We supply slope-mowing machines to contractors who keep road banks, dykes and solar parks. We need a remote-controlled tracked mulcher mower, so that the operator can stand clear of the slope.

1. Volume is about 300 a year. It is a middle-priced machine: cost matters, but not ahead of uptime.
2. It cuts 500 mm wide. The cutting height is set from the handset between 20 and 180 mm, end to end in under 20 s.
3. It uses the petrol engine that we already stock: 224 cc, 6 kW, vertical shaft, governed to 3,600 rpm, with a 24 V starter and a fuel valve that shuts without current. Its flange has three M8 threads on a 203 mm circle and a 60 mm spigot. The shaft is 25 mm with an 8 mm key, and its end is tapped 3/8-24 UNF.
4. Travel is electric, at 24 V and 600 W per track, and reaches at least 2.5 km/h. A shift must run on fuel alone, with no stop for charging.
5. It works on slopes up to 45 degrees, across and straight up, and holds there with the power off.
6. Ground pressure stays under 15 kPa.
7. It is at most 1,100 mm long, 1,100 mm wide and 650 mm high, and weighs at most 200 kg without fuel, for gates and small trailers.
8. Tall growth must get in at the front, but stones must not fly out. The top is guarded against branches and bears 300 N anywhere.
9. Radio range is at least 150 m. Loss of signal, or a stop button on the machine, stops both engine and tracks.
10. It lives outdoors in rain, dust and wet cuttings.
11. A fitter with hand tools replaces wear parts and sets the tracks in the field.

The designer's answer:

## What a 45 degree bank asks for

I design for 183 kg, or 1,795 N. Straight up 45 degrees the slope pulls with 1,269 N. Rolling drag, taken as a tenth of the load on the ground, adds 127 N. The cords of the track run at a radius of 105 mm on the sprocket, so each side needs 1,396 / 2 x 0.105 = 73 N m.

The other cases are a jammed track at peak motor torque, a deck stuck while it is lifted, and a branch across the top.

## Where the weight sits

| Choice | Taken | Alternative, and why it loses |
|---|---|---|
| Cutter | Bar blade on the engine shaft | A flail rotor lies across the machine, so a vertical shaft would need a right-angle gearbox |
| Engine | On the moving deck | On the chassis, its blade belt would have to follow 185 mm of lift |
| Sprocket | High, axis 302 mm up | At idler height (118 mm) the reducer, 55 mm in radius, would clear the ground by only 63 mm |
| Track | 130 mm wide | At 200 kg a 100 mm track gives 1,962 / (2 x 594 x 100) = 16.5 kPa, over the limit |
| Lift | Two actuators | One has almost no margin, as shown below |

The deck hangs between the tracks. Putting the engine on it has a price: about 40 kg rises with the cut, and the centre of mass rises too.

## Tracks and their drives

Each side has a 3,000 rpm motor on a 45:1 reducer. This gives 67 rpm, or 0.73 m/s (2.6 km/h). A 39:1 reducer would reach 3 km/h, but its rated 70 N m is 3 short of the climb; 45:1 gives 70 x 45 / 39 = 81 N m, with 15% more peak load.

| Item | Needed | Given |
|---|---|---|
| Sprocket, 45 degree climb | 73 N m | 81 rated, 190 peak |
| Brake, 45 degrees | 67 N m | 5 x 45 = 225 N m |
| Reducer's outer bearing, peak pull 190 / 0.105 = 1,810 N | 1,810 x 148.5 / 94 = 2.9 kN, before track preload | 6205, about 7.8 kN static |
| Front idler in reverse, peak pull on both its runs and half the machine's weight | about 3.8 kN | two 6005, about 6.5 kN static each |
| 20 mm idler axle in its 90 mm fork | 3,800 x 90 / 4 = 86 N m | 109 MPa; C45 yields above 300 |

The sprocket pulls 83 mm outside the side plate. A 6 mm rib carries that moment up into the rail, and the battery tray ties the two plates together. I estimate 196 MPa in the plate at peak torque; this is still to be tested.

Each idler slides 24 mm in and 20 mm out. An M10 screw outside the beam sets it. There is no suspension.

Left open at the side, a sprocket could draw in a hand. A flat 3 mm guard therefore covers it, bolted to the beam and 6 mm inside the track's loop. Cuttings leave through 8 mm slots just over the beam, and through the open part of the loop ahead.

## A level deck over its whole lift

Four equal arms, 235 mm long, hang the deck as two parallelograms. Tie rods join the front and rear levers. I allow 500 N for the deck with engine, generator and cuttings.

With the arms level, the lift needs 500 x 0.235 = 118 N m. One 1,500 N actuator on a 90 mm lever leaning 22 degrees gives 125 N m; two give 250. The stroke between switches is 78 mm, which takes 13 s at 6 mm/s. Self-locking screws hold the height.

The actuators lie over the rails, 40 mm outside the levers, so the rams also twist the cranks sideways. If the deck sticks at one rear corner, both rams can pull on one tie rod with 2 x 1,500 x 90 / 58 = 4,660 N, 16 mm out of line with its lever. That is 75 N m, more than a 10 mm rod bears, so the operator must stop the lift when the deck sticks. That isn't enough: the control board must cut the lift at an actuator current that spares the rod. Lifting the deck already takes 118 / 250 of the rams' force, though, and on one rod that is 75 x 118 / 250 = 35 N m, about where 10 mm of S355 yields. The rods must therefore be thicker too. Neither change is in the model yet, and the current and the thickness are still to be worked out.

The hang pins run in slots, so the deck can ride up 25 mm over a bump. Above a 180 mm cut the rails stop it sooner, after 5 mm at 200.

## Blade, stones and current

The blade is 500 x 54 x 4 mm, and its tips run at 0.25 x 377 = 94 m/s. Half of it pulls outwards with an estimated 9.5 kN. Over the 44.2 x 4 mm beside the bolt hole this is 54 MPa, small for 450 HB plate. The wings are bent at an inside radius of four thicknesses, which this plate bears along its grain as well.

Six sprung flaps close the front. Growth pushes them in by up to 75 degrees, and a tongue under the deck's lip stops each one from swinging out.

A belt drives a 1 kW generator at 3,600 x 100 / 71 = 5,070 rpm. Two 12 V, 20 Ah batteries cover the peaks. Batteries alone would hold 480 Wh, less than half an hour at full drive power.

## Pieces for 300 machines a year

At this volume press tools don't pay. Most pieces are laser cut, folded and welded, with slots and flats that locate them for welding.

| Family | Material | Process, and what it asks |
|---|---|---|
| Side plates, track beams | S355, 4 mm | Laser, one fold; reliefs where a flange is interrupted |
| Rail webs, tray, deck, box, covers, guards | S235, 2 to 4 mm | Laser, folds; corners left open, but welded tight on the box |
| Levers, arms | S355, 8 and 10 mm | Laser; pin holes finished after welding |
| Idlers, rollers | Cast iron | Sand cast, turned; 2 degrees of draft |
| Sprockets | Ductile iron | Cast with teeth; bore turned and broached |
| Axles, pivot pins, ram spacers | C45 | Turned from hexagon bar, which leaves a spanner grip |
| Pulleys, wheel spacers | 11SMnPb30 | Turned |
| Blade | Wear steel 450 HB | Laser, bent, ground |
| Rack, bumper | S235 tube | Bent or sawn |

Engine, generator, gearmotors, actuators, tracks, bearings, batteries and electrics are bought, except the control board.

## Leads that follow the deck

The controls sit in a welded rear box with a gasketed lid. The engine leads run in a corrugated conduit that loops from the rear bay to a post on the deck, with slack for the lowest cut. Leads pass the box wall in closed grommets.

The stop button feeds every relay coil. Opening it drops the contactor, closes the brakes, earths the magneto and shuts the fuel valve. The aerial stands on top of the motor cover.

## Building and opening it

1. Weld and coat chassis, deck, cranks, rack and box.
2. Fit wheels, gearmotors and sprockets.
3. Hang the deck and connect the lift. The rear pivot bolts must be tight before the tracks cover them.
4. Lay on the tracks, then bolt on the sprocket guards.
5. Fit generator, engine, belt, guard and blade.
6. Add box, batteries, rack, cover and bumper.

One bolt frees the blade. With its four screws out, the belt guard then comes off over the blade hub. Slackening the belt also needs the motor cover off, to reach the generator's bolts. Batteries need cover, rack and straps off. A track comes off once the three bolts of its sprocket guard are out, the guard is away and the idlers are slid in.

## Check against the brief

| Need | Verdict |
|---|---|
| 500 mm cut; 20 to 180 mm in 20 s | Met: 500; 15 to 200; 13 s |
| Engine fit | Met: three 9 mm holes on a 203 mm circle, 60.4 mm pilot hole, 25 mm bores with 8 mm keyways, 3/8-24 UNF blade bolt |
| 24 V, 600 W per track, 2.5 km/h | Met: 2.6 km/h |
| A shift on fuel alone | Not shown: a 45 degree climb draws more than the generator gives, so the mean draw over a shift must be worked out against its 1 kW, then tested |
| 45 degrees across | Tips at about 60; grip and engine lubrication to be tested |
| 45 degrees straight up | Missed: tips at an estimated 49 with the deck down, 45 at a 96 mm cut, 42 fully raised |
| Holding, power off | Brakes suffice; grip to be tested |
| 15 kPa | Met: 1,795 / (2 x 594 x 130) = 11.6 kPa |
| Size | Met: 955 x 959 x 546 mm |
| 200 kg | To be weighed: an estimated 183 kg, before longer tracks, longer sprocket guards, thicker tie rods and blade brake |
| Growth in, stones held | To be tested |
| 300 N on top | Met: at most 300 x 0.221 = 66 N m, where the rim overhangs a front post; 54 MPa, and S235 yields at 235 |
| 150 m range; stops | To be tested |
| Weather | To be tested |
| Field service | Met for blade, belt and tracks, as told above; sprockets, wheel bearings and lift bushes are still to be tried with hand tools |
| Middle price | Not costed |

Steep banks are therefore mown only across, and only once grip and engine lubrication have been tested that way. Straight up must wait for one change, and until grip, engine lubrication and drive torque have been tested there. The rear idlers must move back, on longer tracks, until the mower stays clear of tipping at 45 degrees with its deck fully raised; how far is still to be worked out, and it adds length and weight.

Other weak spots:
- About 208 mm stays uncut inside each track's outer edge, so passes must overlap.
- Fully raised, the engine clears the rack by about 8 mm and the deck clears the rails by 5, so the end switches are set on each finished machine.
- At the 15 mm cut, the skirt and the blade bolt are 3 mm off flat ground.
- The blade has no clutch and turns whenever the engine does, and nothing brakes it once the engine is cut. A spring-applied brake on the engine's flywheel must then stop both, in a time still to be tested; with the blade still, the mower drives on its batteries.
- Ahead of its guard the track's loop stays open, so a hand can still reach round the guard's edge to the sprocket, about 110 mm behind it. The guard must therefore reach on to the front idler, with slots there too. Whether the guard's slots stay clear in wet cuttings is to be tested.
- A deck stuck at one rear corner can bend a tie rod, until the lift has its overload cut-out and thicker rods.

The model that follows still has the short tracks, a blade without a brake, sprocket guards that a hand can reach round and a lift without an overload cut-out and thicker tie rods. All four hold up its release.

design.py (build123d, millimetres) builds the pieces and their assembly, and ends with product, the parts list, where each made piece names the folder of its shop programs. Its other words: bodies: what moves as one, the first standing still; joins: how the copies of a body hold; joints: a tree, each at 0 in the pose drawn; stops: copies that meet at the end of a range; loops: pins that close a linkage; couples: gears, screws, belts and cables; rolls: how it runs on the floor; springs: their two ends; cables: drawn only; order: each copy with the way it comes from, and how far; show: about six seconds of the product at work; along: threaded on before the wire is fixed; carries: the load of its use; yearly: how many are made in a year; spec: the ratings, loads, sizes and flows of such a product; drives: what moves each axis; tools: tool points with their payload. Part 1 of 4:

FILE: design.py
"""Radio-controlled tracked mulching mower: 224 cc engine, 500 mm cut, two 600 W track drives. x forward, y to the left, z up."""

import functools
import math

from build123d import *


SIDES = (-1, 1)  # right, left
THIN, SHEET, PLATE, RIB, BAR, BLOCK = 2, 3, 4, 6, 8, 10  # stock thicknesses
CLEAR = {3: 3.4, 4: 4.5, 5: 5.5, 6: 6.6, 8: 9, 10: 11}  # clearance holes
CLINCH = {4: (5.4, 7.9, 2), 5: (6.4, 8.7, 2), 6: (8.7, 11, 4)}  # self-clinching nuts: shank, body, height
LEAD = 0.5  # lead-in chamfers
EDGE_BREAK = 0.3  # brushed onto the cut edges of the large sheet pieces that a hand meets

# Running gear: rubber track 130 x 60 x 32
TRACK_Y, TRACK_W, LINKS = 393, 130, 32
CORD, CARCASS, TREAD, GUIDE = 8, 16, 34, 26  # from the running surface: cords, outside, tread tops, guide lugs
FIRST_LINK = 14  # along the cords, from where the track leaves the front idler
SPLICES = (738, 836)  # likewise: the two ends of the lap at which the track is vulcanised endless
POCKET = (30, 18, 11)  # for a sprocket tooth
IDLER_R, ROLLER_R, WHEEL_W, IDLER_HOLES = 84, 66, 24, 4
ROLLER_X, HALF_BASE = -19, 297
AXLE_Z = TREAD + IDLER_R
IDLERS = [(ROLLER_X + HALF_BASE, AXLE_Z), (ROLLER_X - HALF_BASE, AXLE_Z)]
ROLLER = (ROLLER_X, TREAD + ROLLER_R)
SPROCKET, SPROCKET_R, TEETH, TOOTH_H, SPOKES = (-195, 302), 97, 11, 10, 4
SPROCKET_HUB_D, SPROCKET_HUB = 54, (-25, 15)  # from the track's middle, outwards
DRAFT = 2
BEARING, BEARING_SEAT = (25, 47, 12), 46.99  # 6005-2RS in an M7 seat
BEARING_GAP, WHEEL_HUB_D, WHEEL_HUB_L, WHEEL_THROAT = 16, 64, 52, 42
BEARING_SPAN = 2 * BEARING[2] + BEARING_GAP
CLIP_GROOVE = (49.5, 1.85)  # DIN 472, 47 x 1.75
GRIP_D, SPROCKET_GRIP_D, GRIP_L = 58, 48, 10  # turned lands on the hubs
AXLE_D, AXLE_AF, HEAD_H = 19.97, 27, 6
END_AXLE_L, MID_AXLE_L, BOLT_DEPTH = 122, 96, 27  # each axle ends short of its washer, so that the bolt clamps the stack
SPACER_D, SPACER_BORE, BEARING_SPACER_BORE, FORK_PLAY = 31, 20.3, 25.2, 0.8
SPIGOT_D, SPIGOT_L = 24.98, BEARING[2] + 4  # a wheel spacer passes its bearing and centres the bearing spacer
SLEEVE_D, SLEEVE_L, SLEEVE_WASHER = 32, 23, 3
END_WASHER = (10.5, 30, 5)  # thick enough to bridge a bore
TENSION_Y, TENSION_L, TENSION_LUG_X = 457, 90, 224  # lug from the roller

# Chassis
SIDE_Y, RAIL_Z, RAIL_W, RAIL_LOW = 310, 360, 40, 280
FRONT_X, REAR_X = 437, -390
RAIL_Y = SIDE_Y - RAIL_W
RAIL_GAP = (-325, -158)  # the top flange leaves room for the reducer
BEAM_Y, BEAM_Z, BEAM_HALF = 442, 158, 316
CHEEK_Y = 2 * TRACK_Y - BEAM_Y
SPACER_L = BEAM_Y - PLATE - TRACK_Y - (BEARING_SPAN + FORK_PLAY) / 2
FLANGE_Z, FLANGE_H, FLANGE_L = 116, 66, 718
SLOT_W, SLOT_L, SLOT_X = 20.4, 98, 295
WINDOW_W, ROLLER_WINDOW, IDLER_WINDOW = 28, 116, 196
SEAM = (-335, 150)  # where beam and side plate meet
GUSSETS_X = (-150, 105)
SPROCKET_GUARD = (6, 195, 190, -225, 134)  # gap to the track, lengths along its front and rear runs, rear end and height of the lower edge
SPROCKET_GUARD_BOLTS = [(x, 143) for x in (-205, -100, 5)]
SPROCKET_GUARD_SLOTS = (8, 52, 24, 12, (-132, 186))  # wide, high, pitch, number, middle
SIDE_RIB_X, SIDE_RIB_W = -126, 30  # inside the side plate, ahead of the reducer
CROSS, CROSS_X = (40, 60, 4, 6), 414  # tube: wide, high, wall, corner
CROSS_Z = RAIL_Z - SHEET - CROSS[1] / 2
STRIP_BOLT_X, STRIP_BOLTS_Y = 410, (-250, 0, 250)
BOSS_HOLE, BOSS, WELD_CHAMFER = 16, (8, 15.9, 14), 2.5  # tapped M8, welded into the crossmember and dressed flush
WELD_NUT = (10.5, 14, 6.5)  # DIN 929 M8: spigot, across flats, height
BUMPER, BUMPER_Z, BUMPER_PITCH = (20, 60, 3, 4.5), 314, 28
BUMPER_HALF, BUMPER_R, BUMPER_SWEEP, BUMPER_WING = 320, 100, 33, 85
BUMPER_BOLT_Y = SIDE_Y - RAIL_W / 2
CRUSH_HOLE, CRUSH_TUBE = 14, (8.5, 13.8, BUMPER[0] - BUMPER[2])

# Guard rack
TUBE = (25, 25, 2, 3)
RACK_TOP, RACK_FRONT, RACK_REAR, RACK_Y, RACK_R = 546, 418, -374, 436, 80  # on the tubes' middles, except the top
RACK_Z, RACK_X, RACK_HALF = RACK_TOP - TUBE[1] / 2, (RACK_FRONT + RACK_REAR) / 2, (RACK_FRONT - RACK_REAR) / 2
SLATS, SLAT_PITCH, FRONT_POST_Y, REAR_POST_Y = 4, 176, 215, 289
FOOT_L, FOOT_BOLT_X = 62, -341

# Track drives: 600 W, 3,000 rpm, 45 to 1
MOTOR_OFFSET, MOTOR_LEAN, LAYSHAFT_X, STAGES = 100, 27, 54, (7.2, 6.25)
CASE_R, CASE_L, NOSE_D, NOSE_L = 55, 66, 62, 48
CASE_BOLT_R, CASE_BOLTS = 42, (60, 120, 240, 300)
MOTOR_W, MOTOR_L, SHIELD_L, BRAKE_L = 98, 72, 16, 36
SHAFT_D, SHAFT_END = 25, (20, 18)  # the output shaft ends in an M20 thread
KEY = (8, 7, 4, 3.3)  # DIN 6885: wide, high, depth in shaft and in hub
SMALL_KEY, KEY_PLAY = (5, 5, 3, 2.3), 0.05  # the hubs' keyways are D10
DRIVE_Y = SIDE_Y - PLATE
MOTOR_WAY = (-math.sin(math.radians(MOTOR_LEAN)), 0, math.cos(math.radians(MOTOR_LEAN)))
HUB_SEAT = TRACK_Y + SPROCKET_HUB[0] - DRIVE_Y
SHAFT_TIP = TRACK_Y + SPROCKET_HUB[1] - DRIVE_Y - 2

# Lift: two parallelograms; cutting height 15 to 200
PIVOTS_X, PIVOT_Z = (346, 64), 311
LEVER_R, TIE_R, CROSS_TUBE_R, LEVER_W, LEVER_LEAN = 90, 58, 33, 25, -3
ARM_R, ARM_DROOP = 235, 25
LEVER_Y, ARM_Y, LUG_Y = 250, 216, 205
HUB_D, HUB_L, HUB_FLAT, COLLAR_D, RING_R = 32, 62, 14, 36, 23  # the flats lie so far from the axis
BUSH = (16, 22, 16, 28, 3)  # flanged sintered bush: bore, outside, length, flange
SHIM, END_PLAY = (16.2, 22, 2), 0.5  # a pack at each end of a hub, made up to suit the weldments
HANG_PIN, FLOAT = (10, 12), 25  # shoulder screw, and how far the deck can rise on it
NIPPLE_Z = HUB_L / 2 - 3
HUB_Y = RAIL_Y - END_PLAY - SHIM[2] - BUSH[4] - HUB_L  # its inner end
COLLAR = (ARM_Y + BLOCK / 2 - HUB_Y, LEVER_Y - BAR / 2 - HUB_Y)  # between arm and lever, along the hub
PIN_D, PIN_AF, PIN_L = 15.96, 24, DRIVE_Y - HUB_Y + BUSH[4] + SHIM[2] + END_PLAY
CROSS_TUBE = (18, 2)
TIE_D, TIE_HOLE, TIE_Y, TIE_BEND, TIE_LEG = 10, 10.2, 234, 12, 17
SPLIT_D = 2
TIE_PIN_Y = LEVER_Y + BAR / 2 + 3.4
ACTUATOR_Y, EYE, EYE_W, EYE_HOLE, ACTUATOR_SHUT, RAM_D = 290, (70, 398), 15.6, 10.1, 232, 20
EYE_PIN, EYE_LUG_HOLE = (10, 16), 8.2  # shoulder screw
EYE_LUG_Y = ACTUATOR_Y + EYE_PIN[1] / 2 + RIB / 2
JOURNAL_D, JOURNAL_L, JOURNAL_TAP, RAM_SPACER_AF = 9.97, RAM_D + 0.8, 15, 19
RAM_SPACER_L = ACTUATOR_Y - JOURNAL_L / 2 - LEVER_Y - BAR / 2
RAM_STUD_D, RAM_STUD_L, RAM_STUD_THREAD = 10, 22, 17

# Deck
DECK_Z, DECK_R, DECK_HALF, SKIRT_LOW = 171, 270, 274, 84
DECK_TAIL, LUG_TAB = DECK_R + 1, 20  # the top's radius at the back, where it passes the reducers
DECK_UNDER = DECK_Z - SHEET
LIP_X, LIP_L, LIP_ANGLE, SKIRT_FRONT = 385, 24, 35, 388
ENGINE_X, ENGINE_Z = 10, DECK_Z + PLATE
ENGINE_BOLT_R, ENGINE_BOLTS, PILOT_D = 101.5, (0, 120, 240), 60
FLAP_ROD, ROD_D, FLAP_ROD_L, FLAP_PIN_Y = (375, 152), 8, 564, DECK_R + 3.5
FLAP_W, END_FLAP_W, FLAP_PITCH, FLAP_L, FLAP_LEAN, CURL_R, CURL = 99, 61, 102, 70, 17, 4.3, 290
CREASE_L, CREASE_ANGLE = 12, 12  # stiffens a flap's lower edge
TONGUE_W, TONGUE_DOWN, TONGUE_SLIT, TONGUE_ANGLE = 24, 12, 2, FLAP_LEAN + LIP_ANGLE  # it stands square under the lip, and stops the flap outwards
STOP_BAR_D, STOP_BAR_DOWN, FLAP_OPEN = 10, 40, 75  # growth swings the flaps inwards, as far as the bar
WIRE_D, COIL_R, COILS, COIL_PITCH, SPRING_PRELOAD = 1.2, 5.1, 8, 1.3, 45  # torsion spring: 50 N mm shut, 140 open
DECK_LEG_RISE, FLAP_LEG_DOWN, KINK, KINK_R = 25, 30, 12, 5  # its legs
HANGER_X, FLAP_ROD_HOLE = (328, 383), 8.4
BLADE_D, BLADE_W, BLADE_Z, CUT_LOW, CUT_HIGH = 500, 54, 96, 15, 200
WING, WING_ANGLE, WING_BEND = (165, 236, 30), 25, 4 * PLATE  # from, to, long; the wear plate bears this radius along its grain too
WING_KNEE, WING_ROOT_R = BLADE_W / 2 + 7, PLATE / 2  # the bend starts clear of the wing's rounded roots
EDGE_FROM, EDGE_ANGLE, EDGE_LAND = 140, 25, 0.4
DRIVE_PIN_R, DRIVE_PIN_D, DRIVE_PIN_HOLE, BLADE_WASHER_D = 27, 8, 7.98, 66
SHOULDER_Z, BELT_Z = 166, 152
BELT = (13, 8, 3.3, 34)  # section AX, cogged: wide, high, pitch line below the top, flanks as it lies bent in grooves to ISO 4183
PULLEYS, PULLEY_W, GROOVE_DEPTH, BELT_CENTRES = (100, 71), 20, 12, 180  # pitch diameters
PULLEY_HUB_D, PULLEY_L, SMALL_PULLEY_HUB_D, SMALL_PULLEY_L = 44, 26, 32, 24
BLADE_HUB_D, BLADE_FLANGE_D, BLADE_FLANGE_H = 40, 70, 31  # the flange runs in the hole of the belt guard
BLADE_HUB_L = SHOULDER_Z - PULLEY_L - BLADE_Z - PLATE
GENERATOR_X, GENERATOR_R, GENERATOR_SHAFT = ENGINE_X - BELT_CENTRES, 60, 17
GENERATOR_BOLTS = [(-156, s * 110) for s in SIDES]  # reached from above, between fuel tank and splash plate
BELT_SLACK, BELT_TAKE_UP = 16, 20  # the generator slides forward to fit the belt, and back to tension it
SLIDE_X, SLIDE_L = GENERATOR_X + (BELT_SLACK - BELT_TAKE_UP) / 2, BELT_SLACK + BELT_TAKE_UP
GUARD_HALF, GUARD_LOW, GUARD_X, GUARD_BOLTS = 72, 126, (-236, 72), [(x, s * 86) for x in (-216, -100) for s in SIDES]
SOLENOID, SOLENOID_PITCH = (-60, -165), 56
RELAY, RELAY_PITCH = (-6, -165), 44
CONDUIT_D, CONDUIT_FOOT = 17, (7, -175, 345)  # where it is clipped to its post on the deck
CRANK_KEY_Z, GENERATOR_KEY_Z = 134, 155
ROTOR_END = SHOULDER_Z - DECK_Z - SMALL_PULLEY_L + 2

# Battery bay, cover and rear box
TRAY_Z, TRAY_FRONT, TRAY_BACK_TOP, SHELF_Z = 195, -300, 330, 312
TRAY_WINDOW, TRAY_WINDOW_Z, DRAIN_D = (140, 60), 266, 10  # in the back, behind each battery
BATTERY, BATTERY_X, BATTERY_Y = (77, 181, 167), -344.5, 128  # 12 V 20 Ah block
STRAP_W, STRAP_X, STRAP_FOOT, STRAP_BOLT = 25, -349, 24, 109
PAD_L, PAD_GAP, PAD_Y, PAD_Z, BACK_PAD_Z = 40, 4, 65, 130, 218  # foam 6 thick, drawn as it is squeezed
STRAP_HALF, STRAP_TOP = BATTERY[1] / 2 + PAD_GAP + THIN, BATTERY[2] + PAD_GAP + THIN
SPLASH_BOLTS, SPLASH_FRONT, SPLASH_Y, SHELF_X = [(-286, s * 140) for s in SIDES], -170, 185, -277
TOP_Z, COVER_FRONT, COVER_DROP = 476, -150, 16
STAY_X, STAY_Y, STAY_W, STAY_BOLT_X, TIE_Z = -156, 288, 34, -137, 410
BRACKET_Y, BRACKET_W, BRACKET_LOW = 260, 20, 448  # outboard of the batteries and their straps
COVER_SCREWS = [(x, s * y) for x, y in ((-172, STAY_Y), (-348, BRACKET_Y)) for s in SIDES]
AERIAL_X, AERIAL_D = -350, 12
BOX_REAR, BOX_LOW, BOX_KNEE, BOX_SHOULDER = -478, 280, 434, -411
BOX_WALL, BOX_FLOOR = REAR_X - THIN, BOX_LOW + THIN
BOX_SLOPE = math.degrees(math.atan2(TOP_Z - BOX_KNEE, BOX_SHOULDER - BOX_REAR))
GASKET, FRAME_W, FRAME_LOW, FRAME_TOP = 2, 26, 22, 10  # foam 3 thick, drawn as it is squeezed; the frame's width at the sides, the foot and down the slope
FRAME_DEPTH = THIN + GASKET  # under the lid's outer face

# In and on the rear box
BOX_BOLTS_Y, BOX_BOLT_Z = (-270, -20, 20, 270), 316
LID_SCREW_Y, LID_SCREW_X, LID_SCREWS_Z = SIDE_Y - FRAME_W / 2, -401, (BOX_LOW + FRAME_LOW / 2, 405)
GROMMET = (30, 35, 2.2)  # hole, flange and its thickness
MIDDLE_GROMMET, OUTER_GROMMET = (19, 446), (252, 362)
MIDDLE_WAYS = {"phases": (10, 4.5, -4), "hall": (4, 5, 7), "brake": (4, -3, 8), "engine": (6, -7, -1)}  # a lead's diameter, and its place outwards and upwards
OUTER_WAYS = {"battery": (8, -4.5, -3), "actuator": (5, 6.5, -1), "signal": (4, 0, 7)}
BOARD, BOARD_Z, BOARD_HOLES, STANDOFF_L = (140, 90, 1.6), 380, (130, 80), 10
PLUGS = {"supply": (-58, -30), "stop button": (-27, -6), "left actuator": (-54, 36), "right actuator": (-37, 36), "engine": (-12, 37), "left brake": (20, 37), "right brake": (32, 37), "contactor": (54, 24),
         "lamp": (54, 14), "voltmeter": (-40, -36), "left controller": (-8, -36), "right controller": (22, -36), "receiver": (43, 2)}  # pin 1 on the board, seen from behind
CONTROLLER, CONTROLLER_Y, CONTROLLER_Z, CONTROLLER_PITCH = (120, 76, 36), 155, 408, 92
RECEIVER, RECEIVER_PITCH = (196, 346), 58
FLOOR_X, CONTACTOR_Y, FUSE_Y, FLOOR_PITCH = -440, -130, -232, 62
PANEL_Z, METER_Y, LAMP_Y, SOCKET_Y, CHARGE_FUSE_Y = 324, 170, 125, 80, 45
STOP_Y, ISOLATOR_Y, SWITCHES_DOWN = 258, -258, 36  # on the lid's slope, where nothing that the mower backs into can reach them
PANEL_HOLE, SOCKET_HOLE = 22.3, 16.2
LEAD_CLIP_Z, LEAD_CLIP, CONDUIT_CLIP = 362, (13, 14, 6.2, 290), (18, 17, 7.5, 297)  # P-clips: bundle, screw from its axis, straight and arc of the lining
CLIP_W, CLIP_T, CLIP_LINING = 12, 0.8, 1.5

UP = (Align.CENTER, Align.CENTER, Align.MIN)
DOWN = (Align.CENTER, Align.CENTER, Align.MAX)


def polar(r, angle, centre=(0, 0)):
    return (centre[0] + r * math.cos(math.radians(angle)), centre[1] + r * math.sin(math.radians(angle)))


LEVER_TOP = polar(LEVER_R, 90 - LEVER_LEAN, (PIVOTS_X[0], PIVOT_Z))
TIE_ENDS = [polar(TIE_R, 90 - LEVER_LEAN, (x, PIVOT_Z)) for x in PIVOTS_X]
HANGS = [polar(ARM_R, 180 + ARM_DROOP, (x, PIVOT_Z)) for x in PIVOTS_X]
LUG_H = HANGS[0][1] - DECK_Z
ACTUATOR_L = math.dist(EYE, LEVER_TOP)
ACTUATOR_WAY = ((LEVER_TOP[0] - EYE[0]) / ACTUATOR_L, 0, (LEVER_TOP[1] - EYE[1]) / ACTUATOR_L)
MOTOR_AT = polar(MOTOR_OFFSET, 90 + MOTOR_LEAN, SPROCKET)
CASE_BOLTS_AT = [polar(CASE_BOLT_R, 90 + MOTOR_LEAN + a, SPROCKET) for a in CASE_BOLTS]
ENGINE_BOLTS_AT = [polar(ENGINE_BOLT_R, a, (ENGINE_X, 0)) for a in ENGINE_BOLTS]
LIFT_RANGE = [round(ARM_DROOP - math.degrees(math.asin(math.sin(math.radians(ARM_DROOP)) - (cut - BLADE_Z) / ARM_R)), 1) for cut in (CUT_LOW, CUT_HIGH)]
SWITCHED_AT = [round(math.dist(EYE, polar(LEVER_R, 90 - LEVER_LEAN - end, (PIVOTS_X[0], PIVOT_Z))), 1) for end in LIFT_RANGE]  # between the actuator's eyes
POST_X = CONDUIT_FOOT[0] + CONDUIT_CLIP[0] / 2 + CLIP_LINING + CLIP_T
STOP_BAR = polar(CURL_R - STOP_BAR_D / 2, FLAP_LEAN - FLAP_OPEN, polar(STOP_BAR_DOWN, FLAP_LEAN - FLAP_OPEN - 90, FLAP_ROD))
FLAPS_Y = [(k - 1.5) * FLAP_PITCH for k in range(4)]
COIL_ANGLE = 360 * COILS + 90 - DECK_LEG_RISE - FLAP_LEAN + KINK
COIL_L = COIL_ANGLE / 360 * COIL_PITCH
DECK_LEG_L = (DECK_UNDER - FLAP_ROD[1] - (COIL_R + WIRE_D / 2) * math.cos(math.radians(DECK_LEG_RISE))) / math.sin(math.radians(DECK_LEG_RISE))
KINK_DOWN = (COIL_R - (CURL_R - WIRE_D / 2) * math.cos(math.radians(KINK))) / math.sin(math.radians(KINK))
DECK_LEG = [polar(COIL_R, 90 - DECK_LEG_RISE), polar(DECK_LEG_L, 180 - DECK_LEG_RISE, polar(COIL_R, 90 - DECK_LEG_RISE))]
FLAP_LEG = [polar(COIL_R, FLAP_LEAN - KINK), *[polar(down, FLAP_LEAN - 90, polar(CURL_R - WIRE_D / 2, FLAP_LEAN)) for down in (KINK_DOWN, FLAP_LEG_DOWN)]]
TONGUE_ROOT = polar(TONGUE_DOWN, FLAP_LEAN - 90, polar(CURL_R, FLAP_LEAN, FLAP_ROD))
TONGUE_L = (LIP_X - TONGUE_ROOT[0]) * math.sin(math.radians(LIP_ANGLE)) + (DECK_Z - TONGUE_ROOT[1]) * math.cos(math.radians(LIP_ANGLE)) - SHEET
END_FLAP_Y = 2.5 * FLAP_PITCH - (FLAP_W - END_FLAP_W) / 2
SOLENOID_BOLTS = [(SOLENOID[0] + s * SOLENOID_PITCH / 2, SOLENOID[1]) for s in SIDES]
RELAY_SCREWS = [(RELAY[0], RELAY[1] + s * RELAY_PITCH / 2) for s in SIDES]
STRAP_BOLTS = [(STRAP_X, s * BATTERY_Y + t * STRAP_BOLT) for s in SIDES for t in SIDES]
BOARD_POSTS = [(s * BOARD_HOLES[0] / 2, BOARD_Z + t * BOARD_HOLES[1] / 2) for s in SIDES for t in SIDES]
CONTROLLER_SCREWS = [(s * CONTROLLER_Y, CONTROLLER_Z + t * CONTROLLER_PITCH / 2) for s in SIDES for t in SIDES]
RECEIVER_SCREWS = [(RECEIVER[0] + s * RECEIVER_PITCH / 2, RECEIVER[1]) for s in SIDES]
GROMMETS = [(s * y, z) for y, z in (MIDDLE_GROMMET, OUTER_GROMMET) for s in SIDES]
LID_SCREWS_Y = [k * LID_SCREW_Y / 3 for k in (-3, -1, 1, 3)]
REAR_SCREWS = [*[(y, LID_SCREWS_Z[0]) for y in LID_SCREWS_Y], *[(s * LID_SCREW_Y, LID_SCREWS_Z[1]) for s in SIDES]]
SWITCHES = polar(SWITCHES_DOWN, 180 + BOX_SLOPE, (BOX_SHOULDER, TOP_Z))
FLOOR_SCREWS = [(FLOOR_X, y + s * FLOOR_PITCH / 2) for y in (CONTACTOR_Y, FUSE_Y) for s in SIDES]


# Shapes that several pieces share


def folded(points, thick, radius=None):
    """The section of a folded sheet: one face runs through the points, and the metal lies to its left."""
    radius, corners = radius or thick, [Vector(p) for p in points]
    ways = [(b - a).normalized() for a, b in zip(corners, corners[1:])]
    lefts = [Vector(-w.Y, w.X) for w in ways]
    with BuildSketch() as section:
        with BuildLine():
            for depth in (0, thick):
                here = corners[0] + lefts[0] * depth
                for k, corner in enumerate(corners[1:-1]):
                    turn = math.atan2(ways[k + 1].dot(lefts[k]), ways[k + 1].dot(ways[k]))
                    setback = (radius + thick * (turn > 0)) * math.tan(abs(turn) / 2)
                    start, end = corner - ways[k] * setback + lefts[k] * depth, corner + ways[k + 1] * setback + lefts[k + 1] * depth
                    Line(here, start)
                    TangentArc(start, end, tangent=ways[k])
                    here = end
                Line(here, corners[-1] + lefts[-1] * depth)
            Line(corners[0], corners[0] + lefts[0] * thick)
            Line(corners[-1], corners[-1] + lefts[-1] * thick)
        make_face()
    return section.sketch


def outline(*corners):
    """A polygon through (x, y), or through (x, y, radius) where the corner is rounded."""
    with BuildSketch() as shape:
        Polygon(*[c[:2] for c in corners], align=None)
        for x, y, radius in [c for c in corners if len(c) > 2]:
            fillet(shape.vertices().sort_by_distance((x, y, 0))[0], radius)
    face = shape.face()
    return face if face.normal_at().Z > 0 else -face


def tube_section(wide, high, wall, corner):
    with BuildSketch() as section:
        RectangleRounded(wide, high, corner)
        RectangleRounded(wide - 2 * wall, high - 2 * wall, corner - wall, mode=Mode.SUBTRACT)
    return section.sketch


def straight_tube(size, length):
    with BuildPart() as tube:
        extrude(tube_section(*size), amount=length / 2, both=True)
    return tube.part


def turned(*corners):
    """A round piece about z from its half section (radius, z)."""
    with BuildPart() as piece:
        with BuildSketch(Plane.XZ):
            add(outline(*corners))
        revolve()
    return piece.part


def ring(bore, outside, length, edge=0.0):
    with BuildPart() as piece:
        Cylinder(outside / 2, length, align=UP)
        Hole(bore / 2)
        if edge:
            chamfer(piece.edges().filter_by(GeomType.CIRCLE), edge)
    return piece.part


def mirrored(piece):
    with BuildPart() as other:
        add(piece)
        mirror(about=Plane.XZ, mode=Mode.REPLACE)
    return other.part


def brushed(sheet, thick, edge):
    """Outline and windows are broken on both sides; round holes stay square for their nuts and screws. With no edge, it is as the laser leaves it."""
    across = lambda e: e.geom_type == GeomType.LINE and abs(e.length - thick) < 0.01
    with BuildPart() as piece:
        add(sheet)
        cuts = [f for f in piece.faces() if any(map(across, f.edges())) and 2 * f.area < thick * f.outer_wire().length]
        if edge:
            chamfer([e for f in cuts for e in f.edges() if not e.is_closed and not across(e)], edge)
    return piece.part


def keyway(shaft_d, key, low, high):
    """The room of a hub's keyway, towards +x."""
    with BuildPart() as room:
        with Locations((0, 0, low)):
            Box(shaft_d / 2 + key[3], key[0] + KEY_PLAY, high - low, align=(Align.MIN, Align.CENTER, Align.MIN))
    return room.part


def key_seat(shaft_d, key, length, z):
    """The room of a shaft's keyway, towards +x."""
    with BuildPart() as room:
        with BuildSketch(Plane.YZ.offset(shaft_d / 2 - key[2])):
            with Locations((0, z)):
                SlotOverall(length, key[0], rotation=90)
        extrude(amount=key[1])
    return room.part


# Chassis weldment


def make_right_side_plate(edge=EDGE_BREAK):
    """Outer face on y = 0; the top flange and the web under it form the side rail."""
    low, below_bend = BEAM_Z - PLATE, RAIL_Z - 2.5 * PLATE
    with BuildPart() as plate:
        with BuildSketch(Plane.YZ.offset(REAR_X)):
            add(folded([(RAIL_W, RAIL_Z), (0, RAIL_Z), (0, low)], PLATE))
        extrude(amount=FRONT_X - REAR_X)
        with BuildSketch(Plane.XZ):
            add(outline((REAR_X, RAIL_Z + 1), (REAR_X, 185, 20), (SEAM[0], low), (SEAM[1], low), (SEAM[1] + 20, 235, 50), (265, RAIL_LOW, 50), (FRONT_X, RAIL_LOW), (FRONT_X, RAIL_Z + 1),
                        (RAIL_GAP[1], RAIL_Z + 1), (RAIL_GAP[1], below_bend), (RAIL_GAP[0], below_bend), (RAIL_GAP[0], RAIL_Z + 1)))
            with Locations(SPROCKET):
                Circle(NOSE_D / 2 + 0.25, mode=Mode.SUBTRACT)
            with Locations(*CASE_BOLTS_AT):
                Circle(CLEAR[8] / 2, mode=Mode.SUBTRACT)
            with Locations(*[(x, PIVOT_Z) for x in PIVOTS_X]):
                Circle(CLEAR[10] / 2, mode=Mode.SUBTRACT)
            with Locations((399, 328)):
                Circle(7, mode=Mode.SUBTRACT)  # spare hole
        extrude(amount=-RAIL_W, mode=Mode.INTERSECT)
        with Locations((STAY_BOLT_X, SIDE_Y - STAY_Y, RAIL_Z)):
            Hole(CLINCH[6][0] / 2, 2 * PLATE)
        with Locations((FOOT_BOLT_X, SIDE_Y - REAR_POST_Y, RAIL_Z)):
            Hole(WELD_NUT[0] / 2, 2 * PLATE)
    return brushed(plate.part, PLATE, edge)


def make_left_side_plate(edge=EDGE_BREAK):
    return mirrored(make_right_side_plate(edge))


def make_rail_web():
    with BuildPart() as web:
        with BuildSketch(Plane.XZ):
            add(outline((-120, RAIL_Z - PLATE), (-120, RAIL_LOW, 20), (FRONT_X, RAIL_LOW), (FRONT_X, RAIL_Z - PLATE)))
            with Locations(*[(x, PIVOT_Z) for x in PIVOTS_X]):
                Circle(BUSH[0] / 2 + 0.15, mode=Mode.SUBTRACT)
            with Locations((168, 344)):
                Circle(7, mode=Mode.SUBTRACT)  # spare hole
        extrude(amount=PLATE / 2, both=True)
    return web.part


def make_rail_cap():
    """Closes the rail's front end and takes the bumper bolts."""
    half = RAIL_W / 2 - PLATE
    with BuildPart() as cap:
        with BuildSketch(Plane.YZ):
            add(outline((-half, RAIL_LOW), (half, RAIL_LOW), (half, RAIL_Z - PLATE, PLATE + 1), (-half, RAIL_Z - PLATE, PLATE + 1)))
            with Locations(*[(0, BUMPER_Z + s * BUMPER_PITCH / 2) for s in SIDES]):
                Circle(4, mode=Mode.SUBTRACT)  # M8
        extrude(amount=-BLOCK)
    return cap.part


def make_crossmember():
    with BuildPart() as member:
        with BuildSketch(Plane.XZ):
            add(tube_section(*CROSS))
        extrude(amount=RAIL_Y, both=True)
        with Locations(*[(STRIP_BOLT_X - CROSS_X, y, CROSS[1] / 2) for y in STRIP_BOLTS_Y]):
            Hole(BOSS_HOLE / 2, 2 * CROSS[2])
    return member.part


def make_rack_boss():
    """Gives a rack bolt more thread than the tube's wall has"""
    bore, outside, length = BOSS[0] / 2, BOSS[1] / 2, BOSS[2]
    return turned((bore + LEAD, 0), (outside - LEAD, 0), (outside, LEAD), (outside, length - WELD_CHAMFER), (outside - WELD_CHAMFER, length), (bore + LEAD, length), (bore, length - LEAD), (bore, LEAD))


def make_battery_tray():
    """With its back, a deep channel that carries the batteries low, and ties the side plates together just above the track beams"""
    with BuildPart() as tray:
        with BuildSketch(Plane.XZ):
            add(folded([(REAR_X + SHEET, TRAY_Z), (TRAY_FRONT, TRAY_Z), (TRAY_FRONT, SHELF_Z - SHEET), (SHELF_X, SHELF_Z - SHEET)], SHEET))
        extrude(amount=DRIVE_Y, both=True)
        with BuildSketch(Plane.XY.offset(TRAY_Z)):
            with Locations(*STRAP_BOLTS):
                Circle(CLINCH[6][0] / 2)
            with Locations(*[(TRAY_FRONT - 2 * DRAIN_D, k * (DRIVE_Y - 2 * DRAIN_D)) for k in (-1, 0, 1)]):
                Circle(DRAIN_D / 2)
        extrude(amount=SHEET, mode=Mode.SUBTRACT)
        with Locations(*[(x, y, SHELF_Z) for x, y in SPLASH_BOLTS]):
            Hole(CLEAR[6] / 2, SHEET)
    return tray.part


def make_tray_back(edge=EDGE_BREAK):
    """Carries the rear box"""
    with BuildPart() as back:
        with BuildSketch(Plane.YZ.offset(REAR_X)):
            with Locations((0, TRAY_Z)):
                Rectangle(2 * DRIVE_Y, TRAY_BACK_TOP - TRAY_Z, align=(Align.CENTER, Align.MIN))
            with Locations(*[(y, BOX_BOLT_Z) for y in BOX_BOLTS_Y]):
                Circle(CLINCH[6][0] / 2, mode=Mode.SUBTRACT)
            with Locations(*[(s * BATTERY_Y, TRAY_WINDOW_Z) for s in SIDES]):
                RectangleRounded(*TRAY_WINDOW, 20, mode=Mode.SUBTRACT)
        extrude(amount=SHEET)
    return brushed(back.part, SHEET, edge)


def make_side_rib():
    """Carries the sprocket's overhung load and the gusset's moment up into the rail; x points inwards"""
    low, top = BEAM_Z - PLATE, RAIL_Z - PLATE
    with BuildPart() as rib:
        with BuildSketch(Plane.XZ):
            add(outline((0, low), (SIDE_RIB_W / 2, low), (SIDE_RIB_W, low + SIDE_RIB_W, 20), (SIDE_RIB_W, top), (0, top, PLATE + 1)))
        extrude(amount=RIB / 2, both=True)
    return rib.part


def beam_flank(top):
    """Outline of the beam's outer flange and inner cheek, with the axle slots; x = 0 at the roller."""
    with BuildSketch() as flank:
        with Locations((0, FLANGE_Z)):
            SlotOverall(FLANGE_L, FLANGE_H)
            Rectangle(2 * BEAM_HALF, top - FLANGE_Z, align=(Align.CENTER, Align.MIN))
        with Locations(*[(s * SLOT_X, AXLE_Z) for s in SIDES]):
            SlotOverall(SLOT_L, SLOT_W, mode=Mode.SUBTRACT)
        with Locations((0, ROLLER[1])):
            Circle(SLOT_W / 2, mode=Mode.SUBTRACT)
    return flank.sketch


def make_right_track_beam(edge=EDGE_BREAK):
    """x = 0 at the roller, y = 0 in the middle of the track."""
    outer, cheek, side = TRACK_Y - BEAM_Y, TRACK_Y - CHEEK_Y + 8, TRACK_Y - SIDE_Y
    front = SEAM[1] - ROLLER_X
    with BuildPart() as beam:
        with BuildSketch(Plane.YZ):
            add(folded([(side, BEAM_Z), (outer, BEAM_Z), (outer, FLANGE_Z - FLANGE_H)], PLATE))
        extrude(amount=FLANGE_L, both=True)
        with BuildSketch(Plane.XZ):
            add(beam_flank(BEAM_Z + 1))
        extrude(amount=side, both=True, mode=Mode.INTERSECT)
        with BuildSketch(Plane.XY.offset(BEAM_Z)):
            RectangleRounded(ROLLER_WINDOW, WINDOW_W, 4)
            with Locations(*[(s * (IDLER_WINDOW + BEAM_HALF / 2), 0) for s in SIDES]):
                RectangleRounded(BEAM_HALF, WINDOW_W, 6)
            add(outline((front, side), (front + side - cheek, cheek, 10), (BEAM_HALF, cheek), (BEAM_HALF, side)))
        extrude(amount=-PLATE, mode=Mode.SUBTRACT)
        with BuildSketch(Plane.XZ.offset(-outer)):
            with Locations(*[(x - ROLLER_X, z) for x, z in SPROCKET_GUARD_BOLTS]):
                Circle(CLINCH[6][0] / 2)
        extrude(amount=-PLATE, mode=Mode.SUBTRACT)
    return brushed(beam.part, PLATE, edge)


def make_left_track_beam(edge=EDGE_BREAK):
    return mirrored(make_right_track_beam(edge))


def make_beam_cheek(edge=EDGE_BREAK):
    with BuildPart() as cheek:
        with BuildSketch(Plane.XZ):
            add(beam_flank(BEAM_Z - PLATE))
        extrude(amount=PLATE / 2, both=True)
    return brushed(cheek.part, PLATE, edge)


def make_gusset():
    """Stands in the corner between side plate and beam; x points outwards."""
    with BuildPart() as gusset:
        with BuildSketch(Plane.XZ):
            add(outline((0, 0), (110, 0), (110, 11, 8), (20, 20, 34), (16, 84, 10), (0, 84)))
        extrude(amount=RIB / 2, both=True)
    return gusset.part


def make_tension_lug():
    """Its foot lies on x = 0, and the screw runs along z."""
    with BuildPart() as lug:
        with BuildSketch():
            add(outline((0, -13), (29, -13, 3), (29, 13, 3), (0, 13)))
            with Locations((TENSION_Y - BEAM_Y, 0)):
                Circle(5, mode=Mode.SUBTRACT)  # M10
        extrude(amount=BLOCK / 2, both=True)
    return lug.part


def make_actuator_lug():
    foot = RAIL_Z - EYE[1]
    with BuildPart() as lug:
        with BuildSketch(Plane.XZ):
            add(outline((-48, foot), (13, foot), (13, 13, 12), (-7, 13, 12), (-48, foot + 8)))
            Circle(EYE_LUG_HOLE / 2, mode=Mode.SUBTRACT)
        extrude(amount=RIB / 2, both=True)
    return lug.part


# Running gear


def wheel_blank(radius, holes):
    """A wheel as cast, without its bore: hub, web and rim, with draft from the middle plane."""
    hub, half, rim, web, lean = WHEEL_HUB_D / 2, WHEEL_W / 2, radius - 10, 4, math.tan(math.radians(DRAFT))
    upper = [(hub - lean * WHEEL_HUB_L / 2, WHEEL_HUB_L / 2), (hub, web, 4), (rim, web, 4), (rim + lean * half, half, 2), (radius, half)]
    with BuildPart() as wheel:
        add(turned((0, WHEEL_HUB_L / 2), *upper, *[(c[0], -c[1], *c[2:]) for c in reversed(upper)], (0, -WHEEL_HUB_L / 2)))
        if holes:
            with PolarLocations((hub + rim) / 2, holes):
                add(turned((0, -half), (13 + lean * half, -half), (13, 0), (13 + lean * half, half), (0, half)), mode=Mode.SUBTRACT)
    return wheel.part


def wheel_bore():
    """Half section of the bore, from the circlip's end: lead-in, groove, seat for two 6005 bearings, shoulder."""
    seat, groove, end, span = BEARING_SEAT / 2, CLIP_GROOVE[0] / 2, WHEEL_HUB_L / 2, BEARING_SPAN / 2
    return [(seat + 1, end), (seat, end - 1), (seat, span + CLIP_GROOVE[1]), (groove, span + CLIP_GROOVE[1]), (groove, span), (seat, span), (seat, -span), (WHEEL_THROAT / 2, -span), (WHEEL_THROAT / 2, -end)]


def track_wheel(radius, holes):
    end = WHEEL_HUB_L / 2
    with BuildPart() as wheel:
        add(wheel_blank(radius, holes))
        add(turned((0, end), *wheel_bore(), (0, -end)), mode=Mode.SUBTRACT)
        with Locations((0, 0, -end)):
            add(ring(GRIP_D, WHEEL_HUB_D + 4, GRIP_L), mode=Mode.SUBTRACT)
        chamfer(wheel.edges().filter_by(GeomType.CIRCLE).filter_by(lambda e: abs(e.radius - radius) < 0.01), 1.5)
    return wheel.part


def make_idler():
    return track_wheel(IDLER_R, IDLER_HOLES)


def make_roller():
    return track_wheel(ROLLER_R, 0)


def frustum(foot, top):
    """A block between two rectangles, each (z, x0, x1, y0, y1)."""
    with BuildPart() as block:
        for z, x0, x1, y0, y1 in (foot, top):
            with BuildSketch(Plane.XY.offset(z)):
                Polygon((x0, y0), (x1, y0), (x1, y1), (x0, y1), align=None)
        loft()
    return block.part


def sprocket_blank():
    """The sprocket as cast, without its bore; a tooth points along +x."""
    hub, half, rim, web, lean = SPROCKET_HUB_D / 2, WHEEL_W / 2, SPROCKET_R - 11, 7, math.tan(math.radians(DRAFT))
    low, high = SPROCKET_HUB
    with BuildSketch() as window:
        Circle(rim - 8)
        Circle(hub + 8, mode=Mode.SUBTRACT)
        with Locations((13, 13)):
            Rectangle(rim, rim, align=(Align.MIN, Align.MIN), mode=Mode.INTERSECT)
        fillet(window.vertices(), 9)
    with BuildPart() as opening:
        extrude(window.sketch, amount=half, taper=-DRAFT)
        mirror(about=Plane.XY)
    with BuildPart() as tooth:
        for rise, wide, thick in ((-2.5, 15, 10.5), (2, 10.5, 7), (TOOTH_H - 1.5, 7.5, 6.5), (TOOTH_H, 5.5, 5)):
            with BuildSketch(Plane.YZ.offset(SPROCKET_R + rise)):
                Polygon((wide, 0), (wide - 0.4, thick), (0.4 - wide, thick), (-wide, 0), (0.4 - wide, -thick), (wide - 0.4, -thick), align=None)
        loft(ruled=True)
    with BuildPart() as sprocket:
        add(turned((0, high), (hub - lean * high, high), (hub, web, 4), (rim, web, 3), (rim + lean * half, half, 1.5), (SPROCKET_R - lean * half, half, 1.5), (SPROCKET_R, 0),
                   (SPROCKET_R - lean * half, -half, 1.5), (rim + lean * half, -half, 1.5), (rim, -web, 3), (hub, -web, 4), (hub + lean * low, low), (0, low)))
        with PolarLocations(0, SPOKES, start_angle=30):
            add(opening.part, mode=Mode.SUBTRACT)
        with PolarLocations(0, TEETH):
            add(tooth.part)
    return sprocket.part


def make_sprocket():
    low, high = SPROCKET_HUB
    with BuildPart() as sprocket:
        add(sprocket_blank())
        add(turned((0, low), (SHAFT_D / 2 + 1, low), (SHAFT_D / 2, low + 1), (SHAFT_D / 2, high - LEAD), (SHAFT_D / 2 + LEAD, high), (0, high)), mode=Mode.SUBTRACT)
        with Locations((0, 0, low)):
            add(ring(SPROCKET_GRIP_D, SPROCKET_HUB_D + 4, GRIP_L), mode=Mode.SUBTRACT)
        add(keyway(SHAFT_D, KEY, low, high), mode=Mode.SUBTRACT)
    return sprocket.part


def make_sprocket_guard(edge=EDGE_BREAK):
    """Lies flat on the beam, inside the track's loop; its top is round about the sprocket's axis"""
    gap, ahead, behind, heel, low = SPROCKET_GUARD
    wide, high, pitch, count, middle = SPROCKET_GUARD_SLOTS
    radius, (front, rear) = SPROCKET_R - gap, track_runs()[1][:2]
    half = (rear - front) % 360 / 2
    top = polar(radius / math.cos(math.radians(half)), front + half, SPROCKET)
    toe, back = polar(ahead, front - 90, polar(radius, front, SPROCKET)), polar(behind, rear + 90, polar(radius, rear, SPROCKET))
    with BuildPart() as guard:
        with BuildSketch(Plane.XZ):
            add(outline((heel, low), (toe[0], low, 8), (*toe, 20), (*top, radius), (*back, 10)))
            with Locations(*SPROCKET_GUARD_BOLTS):
                Circle(CLEAR[6] / 2, mode=Mode.SUBTRACT)
            with Locations(middle):
                with GridLocations(pitch, 0, count, 1):
                    SlotOverall(high, wide, rotation=90, mode=Mode.SUBTRACT)
        extrude(amount=SHEET / 2, both=True)
    return brushed(guard.part, SHEET, edge)


def headed_pin(diameter, across_flats, length):
    """Turned from hexagon bar: the head lies under z = 0, and the far end is tapped M10."""
    with BuildPart() as pin:
        with BuildSketch():
            RegularPolygon(across_flats / 2, 6, major_radius=False)
        extrude(amount=-HEAD_H)
        Cylinder(diameter / 2, length, align=UP)
        chamfer(pin.edges().group_by(Axis.Z)[-1], 1)
        with Locations((0, 0, length)):
            Hole(5, BOLT_DEPTH)
    return pin.part


def make_idler_axle():
    return headed_pin(AXLE_D, AXLE_AF, END_AXLE_L)


def make_roller_axle():
    return headed_pin(AXLE_D, AXLE_AF, MID_AXLE_L)


def make_wheel_spacer():
    """z = 0 on the bearing's inner ring. Its spigot keeps it in the wheel, and the chamfer leads it into the fork."""
    bore, spigot, outside = SPACER_BORE / 2, SPIGOT_D / 2, SPACER_D / 2
    return turned((bore + LEAD, -SPIGOT_L), (spigot - LEAD, -SPIGOT_L), (spigot, LEAD - SPIGOT_L), (spigot, 0), (outside, 0), (outside, SPACER_L - 3 * LEAD), (outside - 3 * LEAD, SPACER_L),
                  (bore + LEAD, SPACER_L), (bore, SPACER_L - LEAD), (bore, LEAD - SPIGOT_L))


def make_bearing_spacer():
    return ring(BEARING_SPACER_BORE, SPACER_D, BEARING_GAP, LEAD)


def make_tension_sleeve():
    return ring(SPACER_BORE, SLEEVE_D, SLEEVE_L, LEAD)


def make_end_washer():
    return ring(*END_WASHER, LEAD)


# Lift


def hub_hole(flat_angle):
    """Fits an end of the hub, whose flat clocks the plate for welding"""
    with BuildSketch() as hole:
        Circle(HUB_D / 2 + 0.1)
        with Locations(polar(HUB_FLAT + 0.1 + HUB_D / 2, flat_angle)):
            Rectangle(HUB_D, HUB_D, rotation=flat_angle, mode=Mode.SUBTRACT)
    return hole.sketch


def lever(pins, tube_d=0):
    """Upright along +z from the pivot, with a pin hole at each radius, and a hole for the cross tube."""
    length = max(pins) + 12
    with BuildPart() as plate:
        with BuildSketch(Plane.XZ) as shape:
            Circle(RING_R)
            add(outline((-LEVER_W / 2, 0), (LEVER_W / 2, 0), (LEVER_W / 2, length, 3), (-LEVER_W / 2, length, 3)))
            if tube_d:
                with Locations((0, CROSS_TUBE_R / 2)):
                    SlotCenterToCenter(CROSS_TUBE_R, tube_d + 2 * BAR, rotation=90)
            fillet(shape.vertices().filter_by_position(Axis.Y, 1, RING_R), 12)
            add(hub_hole(-90), mode=Mode.SUBTRACT)
            with Locations(*[(0, radius) for radius in pins]):
                Circle(TIE_HOLE / 2, mode=Mode.SUBTRACT)
            if tube_d:
                with Locations((0, CROSS_TUBE_R)):
                    Circle(tube_d / 2 + 0.1, mode=Mode.SUBTRACT)
        extrude(amount=BAR / 2, both=True)
    return plate.part


def make_front_lever():
    return lever((TIE_R, LEVER_R), CROSS_TUBE[0])


def make_rear_lever():
    return lever((TIE_R,))


def make_lift_arm():
    """Along -x from the pivot"""
    with BuildPart() as arm:
        with BuildSketch(Plane.XZ):
            Circle(RING_R)
            Polygon((0, 14), (-ARM_R, 11), (-ARM_R, -11), (0, -14), align=None)
            with Locations((-ARM_R, 0)):
                Circle(11)
                Circle(4, mode=Mode.SUBTRACT)  # M8
            add(hub_hole(-90 - ARM_DROOP - LEVER_LEAN), mode=Mode.SUBTRACT)
        extrude(amount=BLOCK / 2, both=True)
    return arm.part


def make_lift_hub():
    """Arm and lever lie against its collar"""
    bore, end, collar, (low, high) = BUSH[1] / 2, HUB_D / 2, COLLAR_D / 2, COLLAR
    with BuildPart() as hub:
        add(turned((bore + LEAD, 0), (end - LEAD, 0), (end, LEAD), (end, low), (collar, low), (collar, high), (end, high), (end, HUB_L - LEAD), (end - LEAD, HUB_L),
                   (bore + LEAD, HUB_L), (bore, HUB_L - LEAD), (bore, LEAD)))
        for start, stop in ((0, low), (high, HUB_L)):
            with Locations((HUB_FLAT, 0, start)):
                Box(HUB_D, HUB_D, stop - start, align=(Align.MIN, Align.CENTER, Align.MIN), mode=Mode.SUBTRACT)
        with Locations(Plane.YZ.offset(collar).shift_origin((collar, 0, NIPPLE_Z))):
            Hole(3, collar)  # M6 for the grease nipple
    return hub.part


def make_cross_tube():
    return ring(CROSS_TUBE[0] - 2 * CROSS_TUBE[1], CROSS_TUBE[0], 2 * LEVER_Y + BAR)


def make_pivot_pin():
    return headed_pin(PIN_D, PIN_AF, PIN_L)


def make_tie_rod():
    """Along x from the rear end, with both ends bent towards +y."""
    span, leg = PIVOTS_X[0] - PIVOTS_X[1], TIE_BEND + TIE_LEG
    with BuildPart() as rod:
        with BuildLine():
            FilletPolyline((0, leg), (0, 0), (span, 0), (span, leg), radius=TIE_BEND)
        with BuildSketch(Plane.XZ.offset(-leg)):
            Circle(TIE_D / 2)
        sweep()
        chamfer(rod.faces().filter_by(Plane.XZ).edges(), LEAD)
        with Locations(*[(x, TIE_PIN_Y - TIE_Y, 0) for x in (0, span)]):
            Hole(SPLIT_D / 2)
    return rod.part


def make_ram_spacer():
    """One piece of hexagon bar: a stud through the lever, whose face is z = 0, and a plain journal for the ram's eye."""
    end = RAM_SPACER_L + JOURNAL_L
    with BuildPart() as pin:
        with BuildSketch():
            RegularPolygon(RAM_SPACER_AF / 2, 6, major_radius=False)
        extrude(amount=RAM_SPACER_L)
        Cylinder(JOURNAL_D / 2, end, align=UP)
        Cylinder(RAM_STUD_D / 2, RAM_STUD_L, align=DOWN)
        chamfer(pin.edges().group_by(Axis.Z)[-1], LEAD)
        chamfer(pin.edges().group_by(Axis.Z)[0], 2 * LEAD)
        with Locations((0, 0, end)):
            Hole(3, JOURNAL_TAP)  # M6 for the ram bolt, whose flange keeps the eye on
    return pin.part

# Deck and cutter


def make_deck_top(edge=EDGE_BREAK):
    """x = 0 at the middle of the machine; the front edge is bent down as a lip over the curtain."""
    tip = polar(LIP_L, -LIP_ANGLE, (LIP_X, DECK_Z))
    with BuildPart() as top:
        with BuildSketch(Plane.XZ):
            add(folded([tip, (LIP_X, DECK_Z), (ENGINE_X, DECK_Z)], SHEET))
        extrude(amount=DECK_HALF, both=True)
        fillet(top.edges().filter_by(lambda e: abs(e.length - SHEET) < 0.01 and e.center().X > tip[0] - SHEET), 8)
        with BuildSketch(Plane.XY.offset(DECK_UNDER)):
            with Locations((ENGINE_X, 0)):
                Circle(DECK_TAIL)
            with Locations((HANGS[1][0], 0)):
                RectangleRounded(52, 2 * LUG_Y + 24, 8)  # ears for the rear lugs
        extrude(amount=SHEET)
        with BuildSketch(Plane.XY.offset(DECK_UNDER)):
            with Locations((ENGINE_X, 0)):
                Circle(PILOT_D / 2 + 5)
            with Locations(*ENGINE_BOLTS_AT):
                Circle(CLEAR[8] / 2)
            with Locations((SLIDE_X, 0)):
                SlotCenterToCenter(SLIDE_L, 34.5)  # guides the generator's spigot
            with Locations(*GENERATOR_BOLTS):
                Circle(WELD_NUT[0] / 2)
            with Locations(*GUARD_BOLTS, *SOLENOID_BOLTS):
                Circle(CLINCH[6][0] / 2)
            with Locations(*RELAY_SCREWS):
                Circle(CLINCH[4][0] / 2)
            with Locations(*[(x, s * LUG_Y) for x, z in HANGS for s in SIDES]):
                Rectangle(LUG_TAB + 0.3, BAR + 0.3)  # locates a lug
        extrude(amount=SHEET, mode=Mode.SUBTRACT)
    return brushed(top.part, SHEET, edge)


def make_deck_skirt(edge=EDGE_BREAK):
    """One strip, rolled round the back of the blade circle; x = 0 at the crankshaft."""
    front = SKIRT_FRONT - ENGINE_X
    with BuildPart() as skirt:
        with BuildSketch(Plane.XY.offset(SKIRT_LOW)):
            with Locations((front, 0)):
                SlotCenterToCenter(2 * front, 2 * DECK_R)
                SlotCenterToCenter(2 * front, 2 * (DECK_R - SHEET), mode=Mode.SUBTRACT)
        extrude(amount=DECK_UNDER - SKIRT_LOW)
        with BuildSketch(Plane.XZ):
            add(outline((-2 * DECK_R, SKIRT_LOW), (front - 42, SKIRT_LOW, 10), (front, 118, 10), (front, DECK_UNDER - 8), (front - 5, DECK_UNDER), (-2 * DECK_R, DECK_UNDER)))
            with Locations((FLAP_ROD[0] - ENGINE_X, FLAP_ROD[1])):
                Circle(FLAP_ROD_HOLE / 2, mode=Mode.SUBTRACT)
        extrude(amount=DECK_R + 1, both=True, mode=Mode.INTERSECT)
    return brushed(skirt.part, SHEET, edge)


def make_engine_plate():
    """Stiffens the deck and centres the engine's spigot"""
    with BuildPart() as plate:
        with BuildSketch():
            Circle(ENGINE_BOLT_R + 15)
            with Locations((BELT_SLACK + GENERATOR_R + 2 - BELT_CENTRES, 0)):
                Rectangle(ENGINE_BOLT_R, 2 * ENGINE_BOLT_R, align=(Align.MAX, Align.CENTER), mode=Mode.SUBTRACT)  # room for the generator
            Circle(PILOT_D / 2 + 0.2, mode=Mode.SUBTRACT)
            with Locations(*[polar(ENGINE_BOLT_R, a) for a in ENGINE_BOLTS]):
                Circle(CLEAR[8] / 2, mode=Mode.SUBTRACT)
        extrude(amount=PLATE)
    return plate.part


def make_deck_lug():
    """The deck hangs by the top of the slot, and rides up over a bump"""
    with BuildPart() as lug:
        with BuildSketch(Plane.XZ):
            add(outline((-20, -LUG_H), (20, -LUG_H), (13, 14, 12), (-13, 14, 12)))
            with Locations((0, -LUG_H)):
                Rectangle(LUG_TAB, SHEET, align=(Align.CENTER, Align.MAX))
            with Locations((0, -FLOAT / 2)):
                SlotCenterToCenter(FLOAT, HANG_PIN[0] + 0.3, rotation=90, mode=Mode.SUBTRACT)
        extrude(amount=BAR / 2, both=True)
    return lug.part


def make_flap_hanger():
    """Carries the flap rod and backs the stop bar between two flaps"""
    (rear, front), (bar_x, bar_z) = HANGER_X, STOP_BAR
    with BuildPart() as hanger:
        with BuildSketch(Plane.XZ):
            add(outline((rear, DECK_UNDER), (rear, bar_z, 3), (bar_x + 12, bar_z), (front, FLAP_ROD[1] - 9, 5), (front, DECK_UNDER)))
            with Locations(FLAP_ROD):
                Circle(FLAP_ROD_HOLE / 2, mode=Mode.SUBTRACT)
            with Locations(STOP_BAR):
                Circle(STOP_BAR_D / 2 + 0.1, mode=Mode.SUBTRACT)
        extrude(amount=THIN / 2, both=True)
    return hanger.part


def make_conduit_post():
    """Stands on the deck; x = 0 on the face that carries the clip, y = 0 at the conduit"""
    screw, top = CONDUIT_CLIP[1], CONDUIT_FOOT[2] + 10
    with BuildPart() as post:
        with BuildSketch(Plane.YZ):
            add(outline((-9, DECK_Z), (screw + 9, DECK_Z), (screw + 9, top, 5), (-9, top, 5)))
            with Locations((screw, CONDUIT_FOOT[2])):
                Circle(2.5, mode=Mode.SUBTRACT)  # M5
        extrude(amount=RIB)
    return post.part


def make_stop_bar():
    """Ties the skirt's open end; the flaps swing in as far as it"""
    with BuildPart() as bar:
        Cylinder(STOP_BAR_D / 2, 2 * (DECK_R - SHEET))
    return bar.part


def make_flap_rod():
    with BuildPart() as rod:
        Cylinder(ROD_D / 2, FLAP_ROD_L)
        chamfer(rod.edges().filter_by(GeomType.CIRCLE), LEAD)
        with Locations(*[Plane.YZ.shift_origin((0, 0, s * FLAP_PIN_Y)) for s in SIDES]):
            Hole(SPLIT_D / 2)
    return rod.part


def flap(width):
    """Hangs along -z from two curled knuckles, which lie about the y axis; the tongue between them is bent forward."""
    inner, outer, root = CURL_R, CURL_R + THIN, TONGUE_DOWN + 2 * THIN
    with BuildPart() as leaf:
        with BuildSketch(Plane.XZ):
            with BuildLine():
                Line((inner, 0), (outer, 0))
                CenterArc((0, 0), inner, 0, CURL)
                CenterArc((0, 0), outer, 0, CURL)
                Line(polar(inner, CURL), polar(outer, CURL))
            make_face()
            add(folded([(inner, 0), (inner, CREASE_L - FLAP_L), polar(CREASE_L, CREASE_ANGLE - 90, (inner, CREASE_L - FLAP_L))], THIN))
        extrude(amount=width / 2, both=True)
        fillet(leaf.edges().filter_by(lambda e: abs(e.length - THIN) < 0.01 and e.center().Z < THIN - FLAP_L), 4)
        with Locations((0, 0, -root)):
            Box(3 * outer, TONGUE_W + 2 * TONGUE_SLIT, 2 * root, align=UP, mode=Mode.SUBTRACT)
        with BuildSketch(Plane.XZ):
            add(folded([polar(TONGUE_L, 90 - TONGUE_ANGLE, (inner, -TONGUE_DOWN)), (inner, -TONGUE_DOWN), (inner, -root)], THIN))
        extrude(amount=TONGUE_W / 2, both=True)
    return leaf.part


def make_flap():
    return flap(FLAP_W)


def make_end_flap():
    return flap(END_FLAP_W)


def make_flap_spring():
    """On the rod, which is the y axis: one leg presses under the deck, the other on the flap's back."""
    with BuildPart() as spring:
        with Locations(Plane.XZ):
            Cylinder(COIL_R + WIRE_D / 2, COIL_L + WIRE_D)
            Hole(COIL_R - WIRE_D / 2)
        for side, leg in zip(SIDES, (FLAP_LEG, DECK_LEG)):
            with BuildLine(Plane.XZ.offset(side * COIL_L / 2)) as path:
                FilletPolyline(*leg, radius=KINK_R) if len(leg) > 2 else Line(*leg)
            with BuildSketch(Plane(path.line @ 0, z_dir=path.line % 0)):
                Circle(WIRE_D / 2 - 0.01)
            sweep(path=path.line)
    return spring.part


def make_belt_guard():
    """A pan that shuts the belt in against the deck; it comes off over the blade hub, and drains at its corners"""
    brim, (rear, front), bend = GUARD_BOLTS[1][1] + 12, GUARD_X, 2 * THIN
    with BuildPart() as guard:
        with BuildSketch(Plane.YZ.offset(rear + bend)):
            add(folded([(-GUARD_HALF, DECK_UNDER), (-GUARD_HALF, GUARD_LOW), (GUARD_HALF, GUARD_LOW), (GUARD_HALF, DECK_UNDER)], THIN))
        extrude(amount=front - rear - 2 * bend)
        with BuildSketch(Plane.XZ):
            add(folded([(rear, DECK_UNDER), (rear, GUARD_LOW), (front, GUARD_LOW), (front, DECK_UNDER)], THIN))
        extrude(amount=GUARD_HALF - bend, both=True)
        with Locations(*[(x, 0, GUARD_LOW + bend + 1) for x in (rear + THIN / 2, front - THIN / 2)]):
            Box(THIN, 2 * GUARD_HALF, DECK_UNDER - GUARD_LOW - bend - 1, align=UP)  # the end walls cover the corners
        with Locations(*[((rear + front) / 2, s * (GUARD_HALF - THIN / 2), GUARD_LOW + bend + 1) for s in SIDES]):
            Box(front - rear - 2 * THIN - 1, THIN, DECK_UNDER - GUARD_LOW - bend - 1, align=UP)
        brim_l = GUARD_BOLTS[2][0] + 12 - rear - bend  # it ends behind the engine bolts
        with Locations((rear + THIN, 0, DECK_UNDER - bend)):
            Box(brim_l + 2 * THIN, 2 * GUARD_HALF, bend, align=(Align.MIN, Align.CENTER, Align.MIN), mode=Mode.SUBTRACT)
        with BuildSketch(Plane.YZ.offset(rear + bend)):
            add(folded([(GUARD_HALF, DECK_UNDER - 2 * bend), (GUARD_HALF, DECK_UNDER - THIN), (brim, DECK_UNDER - THIN)], THIN))
            mirror(about=Plane.YZ)
        extrude(amount=brim_l)
        with BuildSketch(Plane.XY.offset(DECK_UNDER)):
            with Locations(*GUARD_BOLTS):
                Circle(CLEAR[6] / 2)
            with Locations((ENGINE_X, 0)):
                Circle(BLADE_FLANGE_D / 2 + 2)
        extrude(amount=GUARD_LOW - DECK_UNDER, mode=Mode.SUBTRACT)
    return guard.part


def pulley(pitch_d, bore, key, hub_d, length):
    """For a belt of section A or AX; z = 0 at the end that meets the shaft's shoulder."""
    rim, middle, mouth = pitch_d / 2 + BELT[2], BELT_Z - SHOULDER_Z, BELT[0] / 2
    root = mouth - GROOVE_DEPTH * math.tan(math.radians(BELT[3] / 2))
    top, low = middle + PULLEY_W / 2, middle - PULLEY_W / 2
    under = [(hub_d / 2, low), (hub_d / 2, -length)] if low > -length else []
    with BuildPart() as wheel:
        add(turned((bore / 2, -LEAD), (bore / 2 + LEAD, 0), (hub_d / 2, 0), (hub_d / 2, top), (rim - LEAD, top), (rim, top - LEAD), (rim, middle + mouth), (rim - GROOVE_DEPTH, middle + root),
                   (rim - GROOVE_DEPTH, middle - root), (rim, middle - mouth), (rim, low + LEAD), (rim - LEAD, low), *under, (bore / 2, -length)))
        add(keyway(bore, key, -length, 0), mode=Mode.SUBTRACT)
    return wheel.part


def make_engine_pulley():
    return pulley(PULLEYS[0], SHAFT_D, KEY, PULLEY_HUB_D, PULLEY_L)


def make_generator_pulley():
    return pulley(PULLEYS[1], GENERATOR_SHAFT, SMALL_KEY, SMALL_PULLEY_HUB_D, SMALL_PULLEY_L)
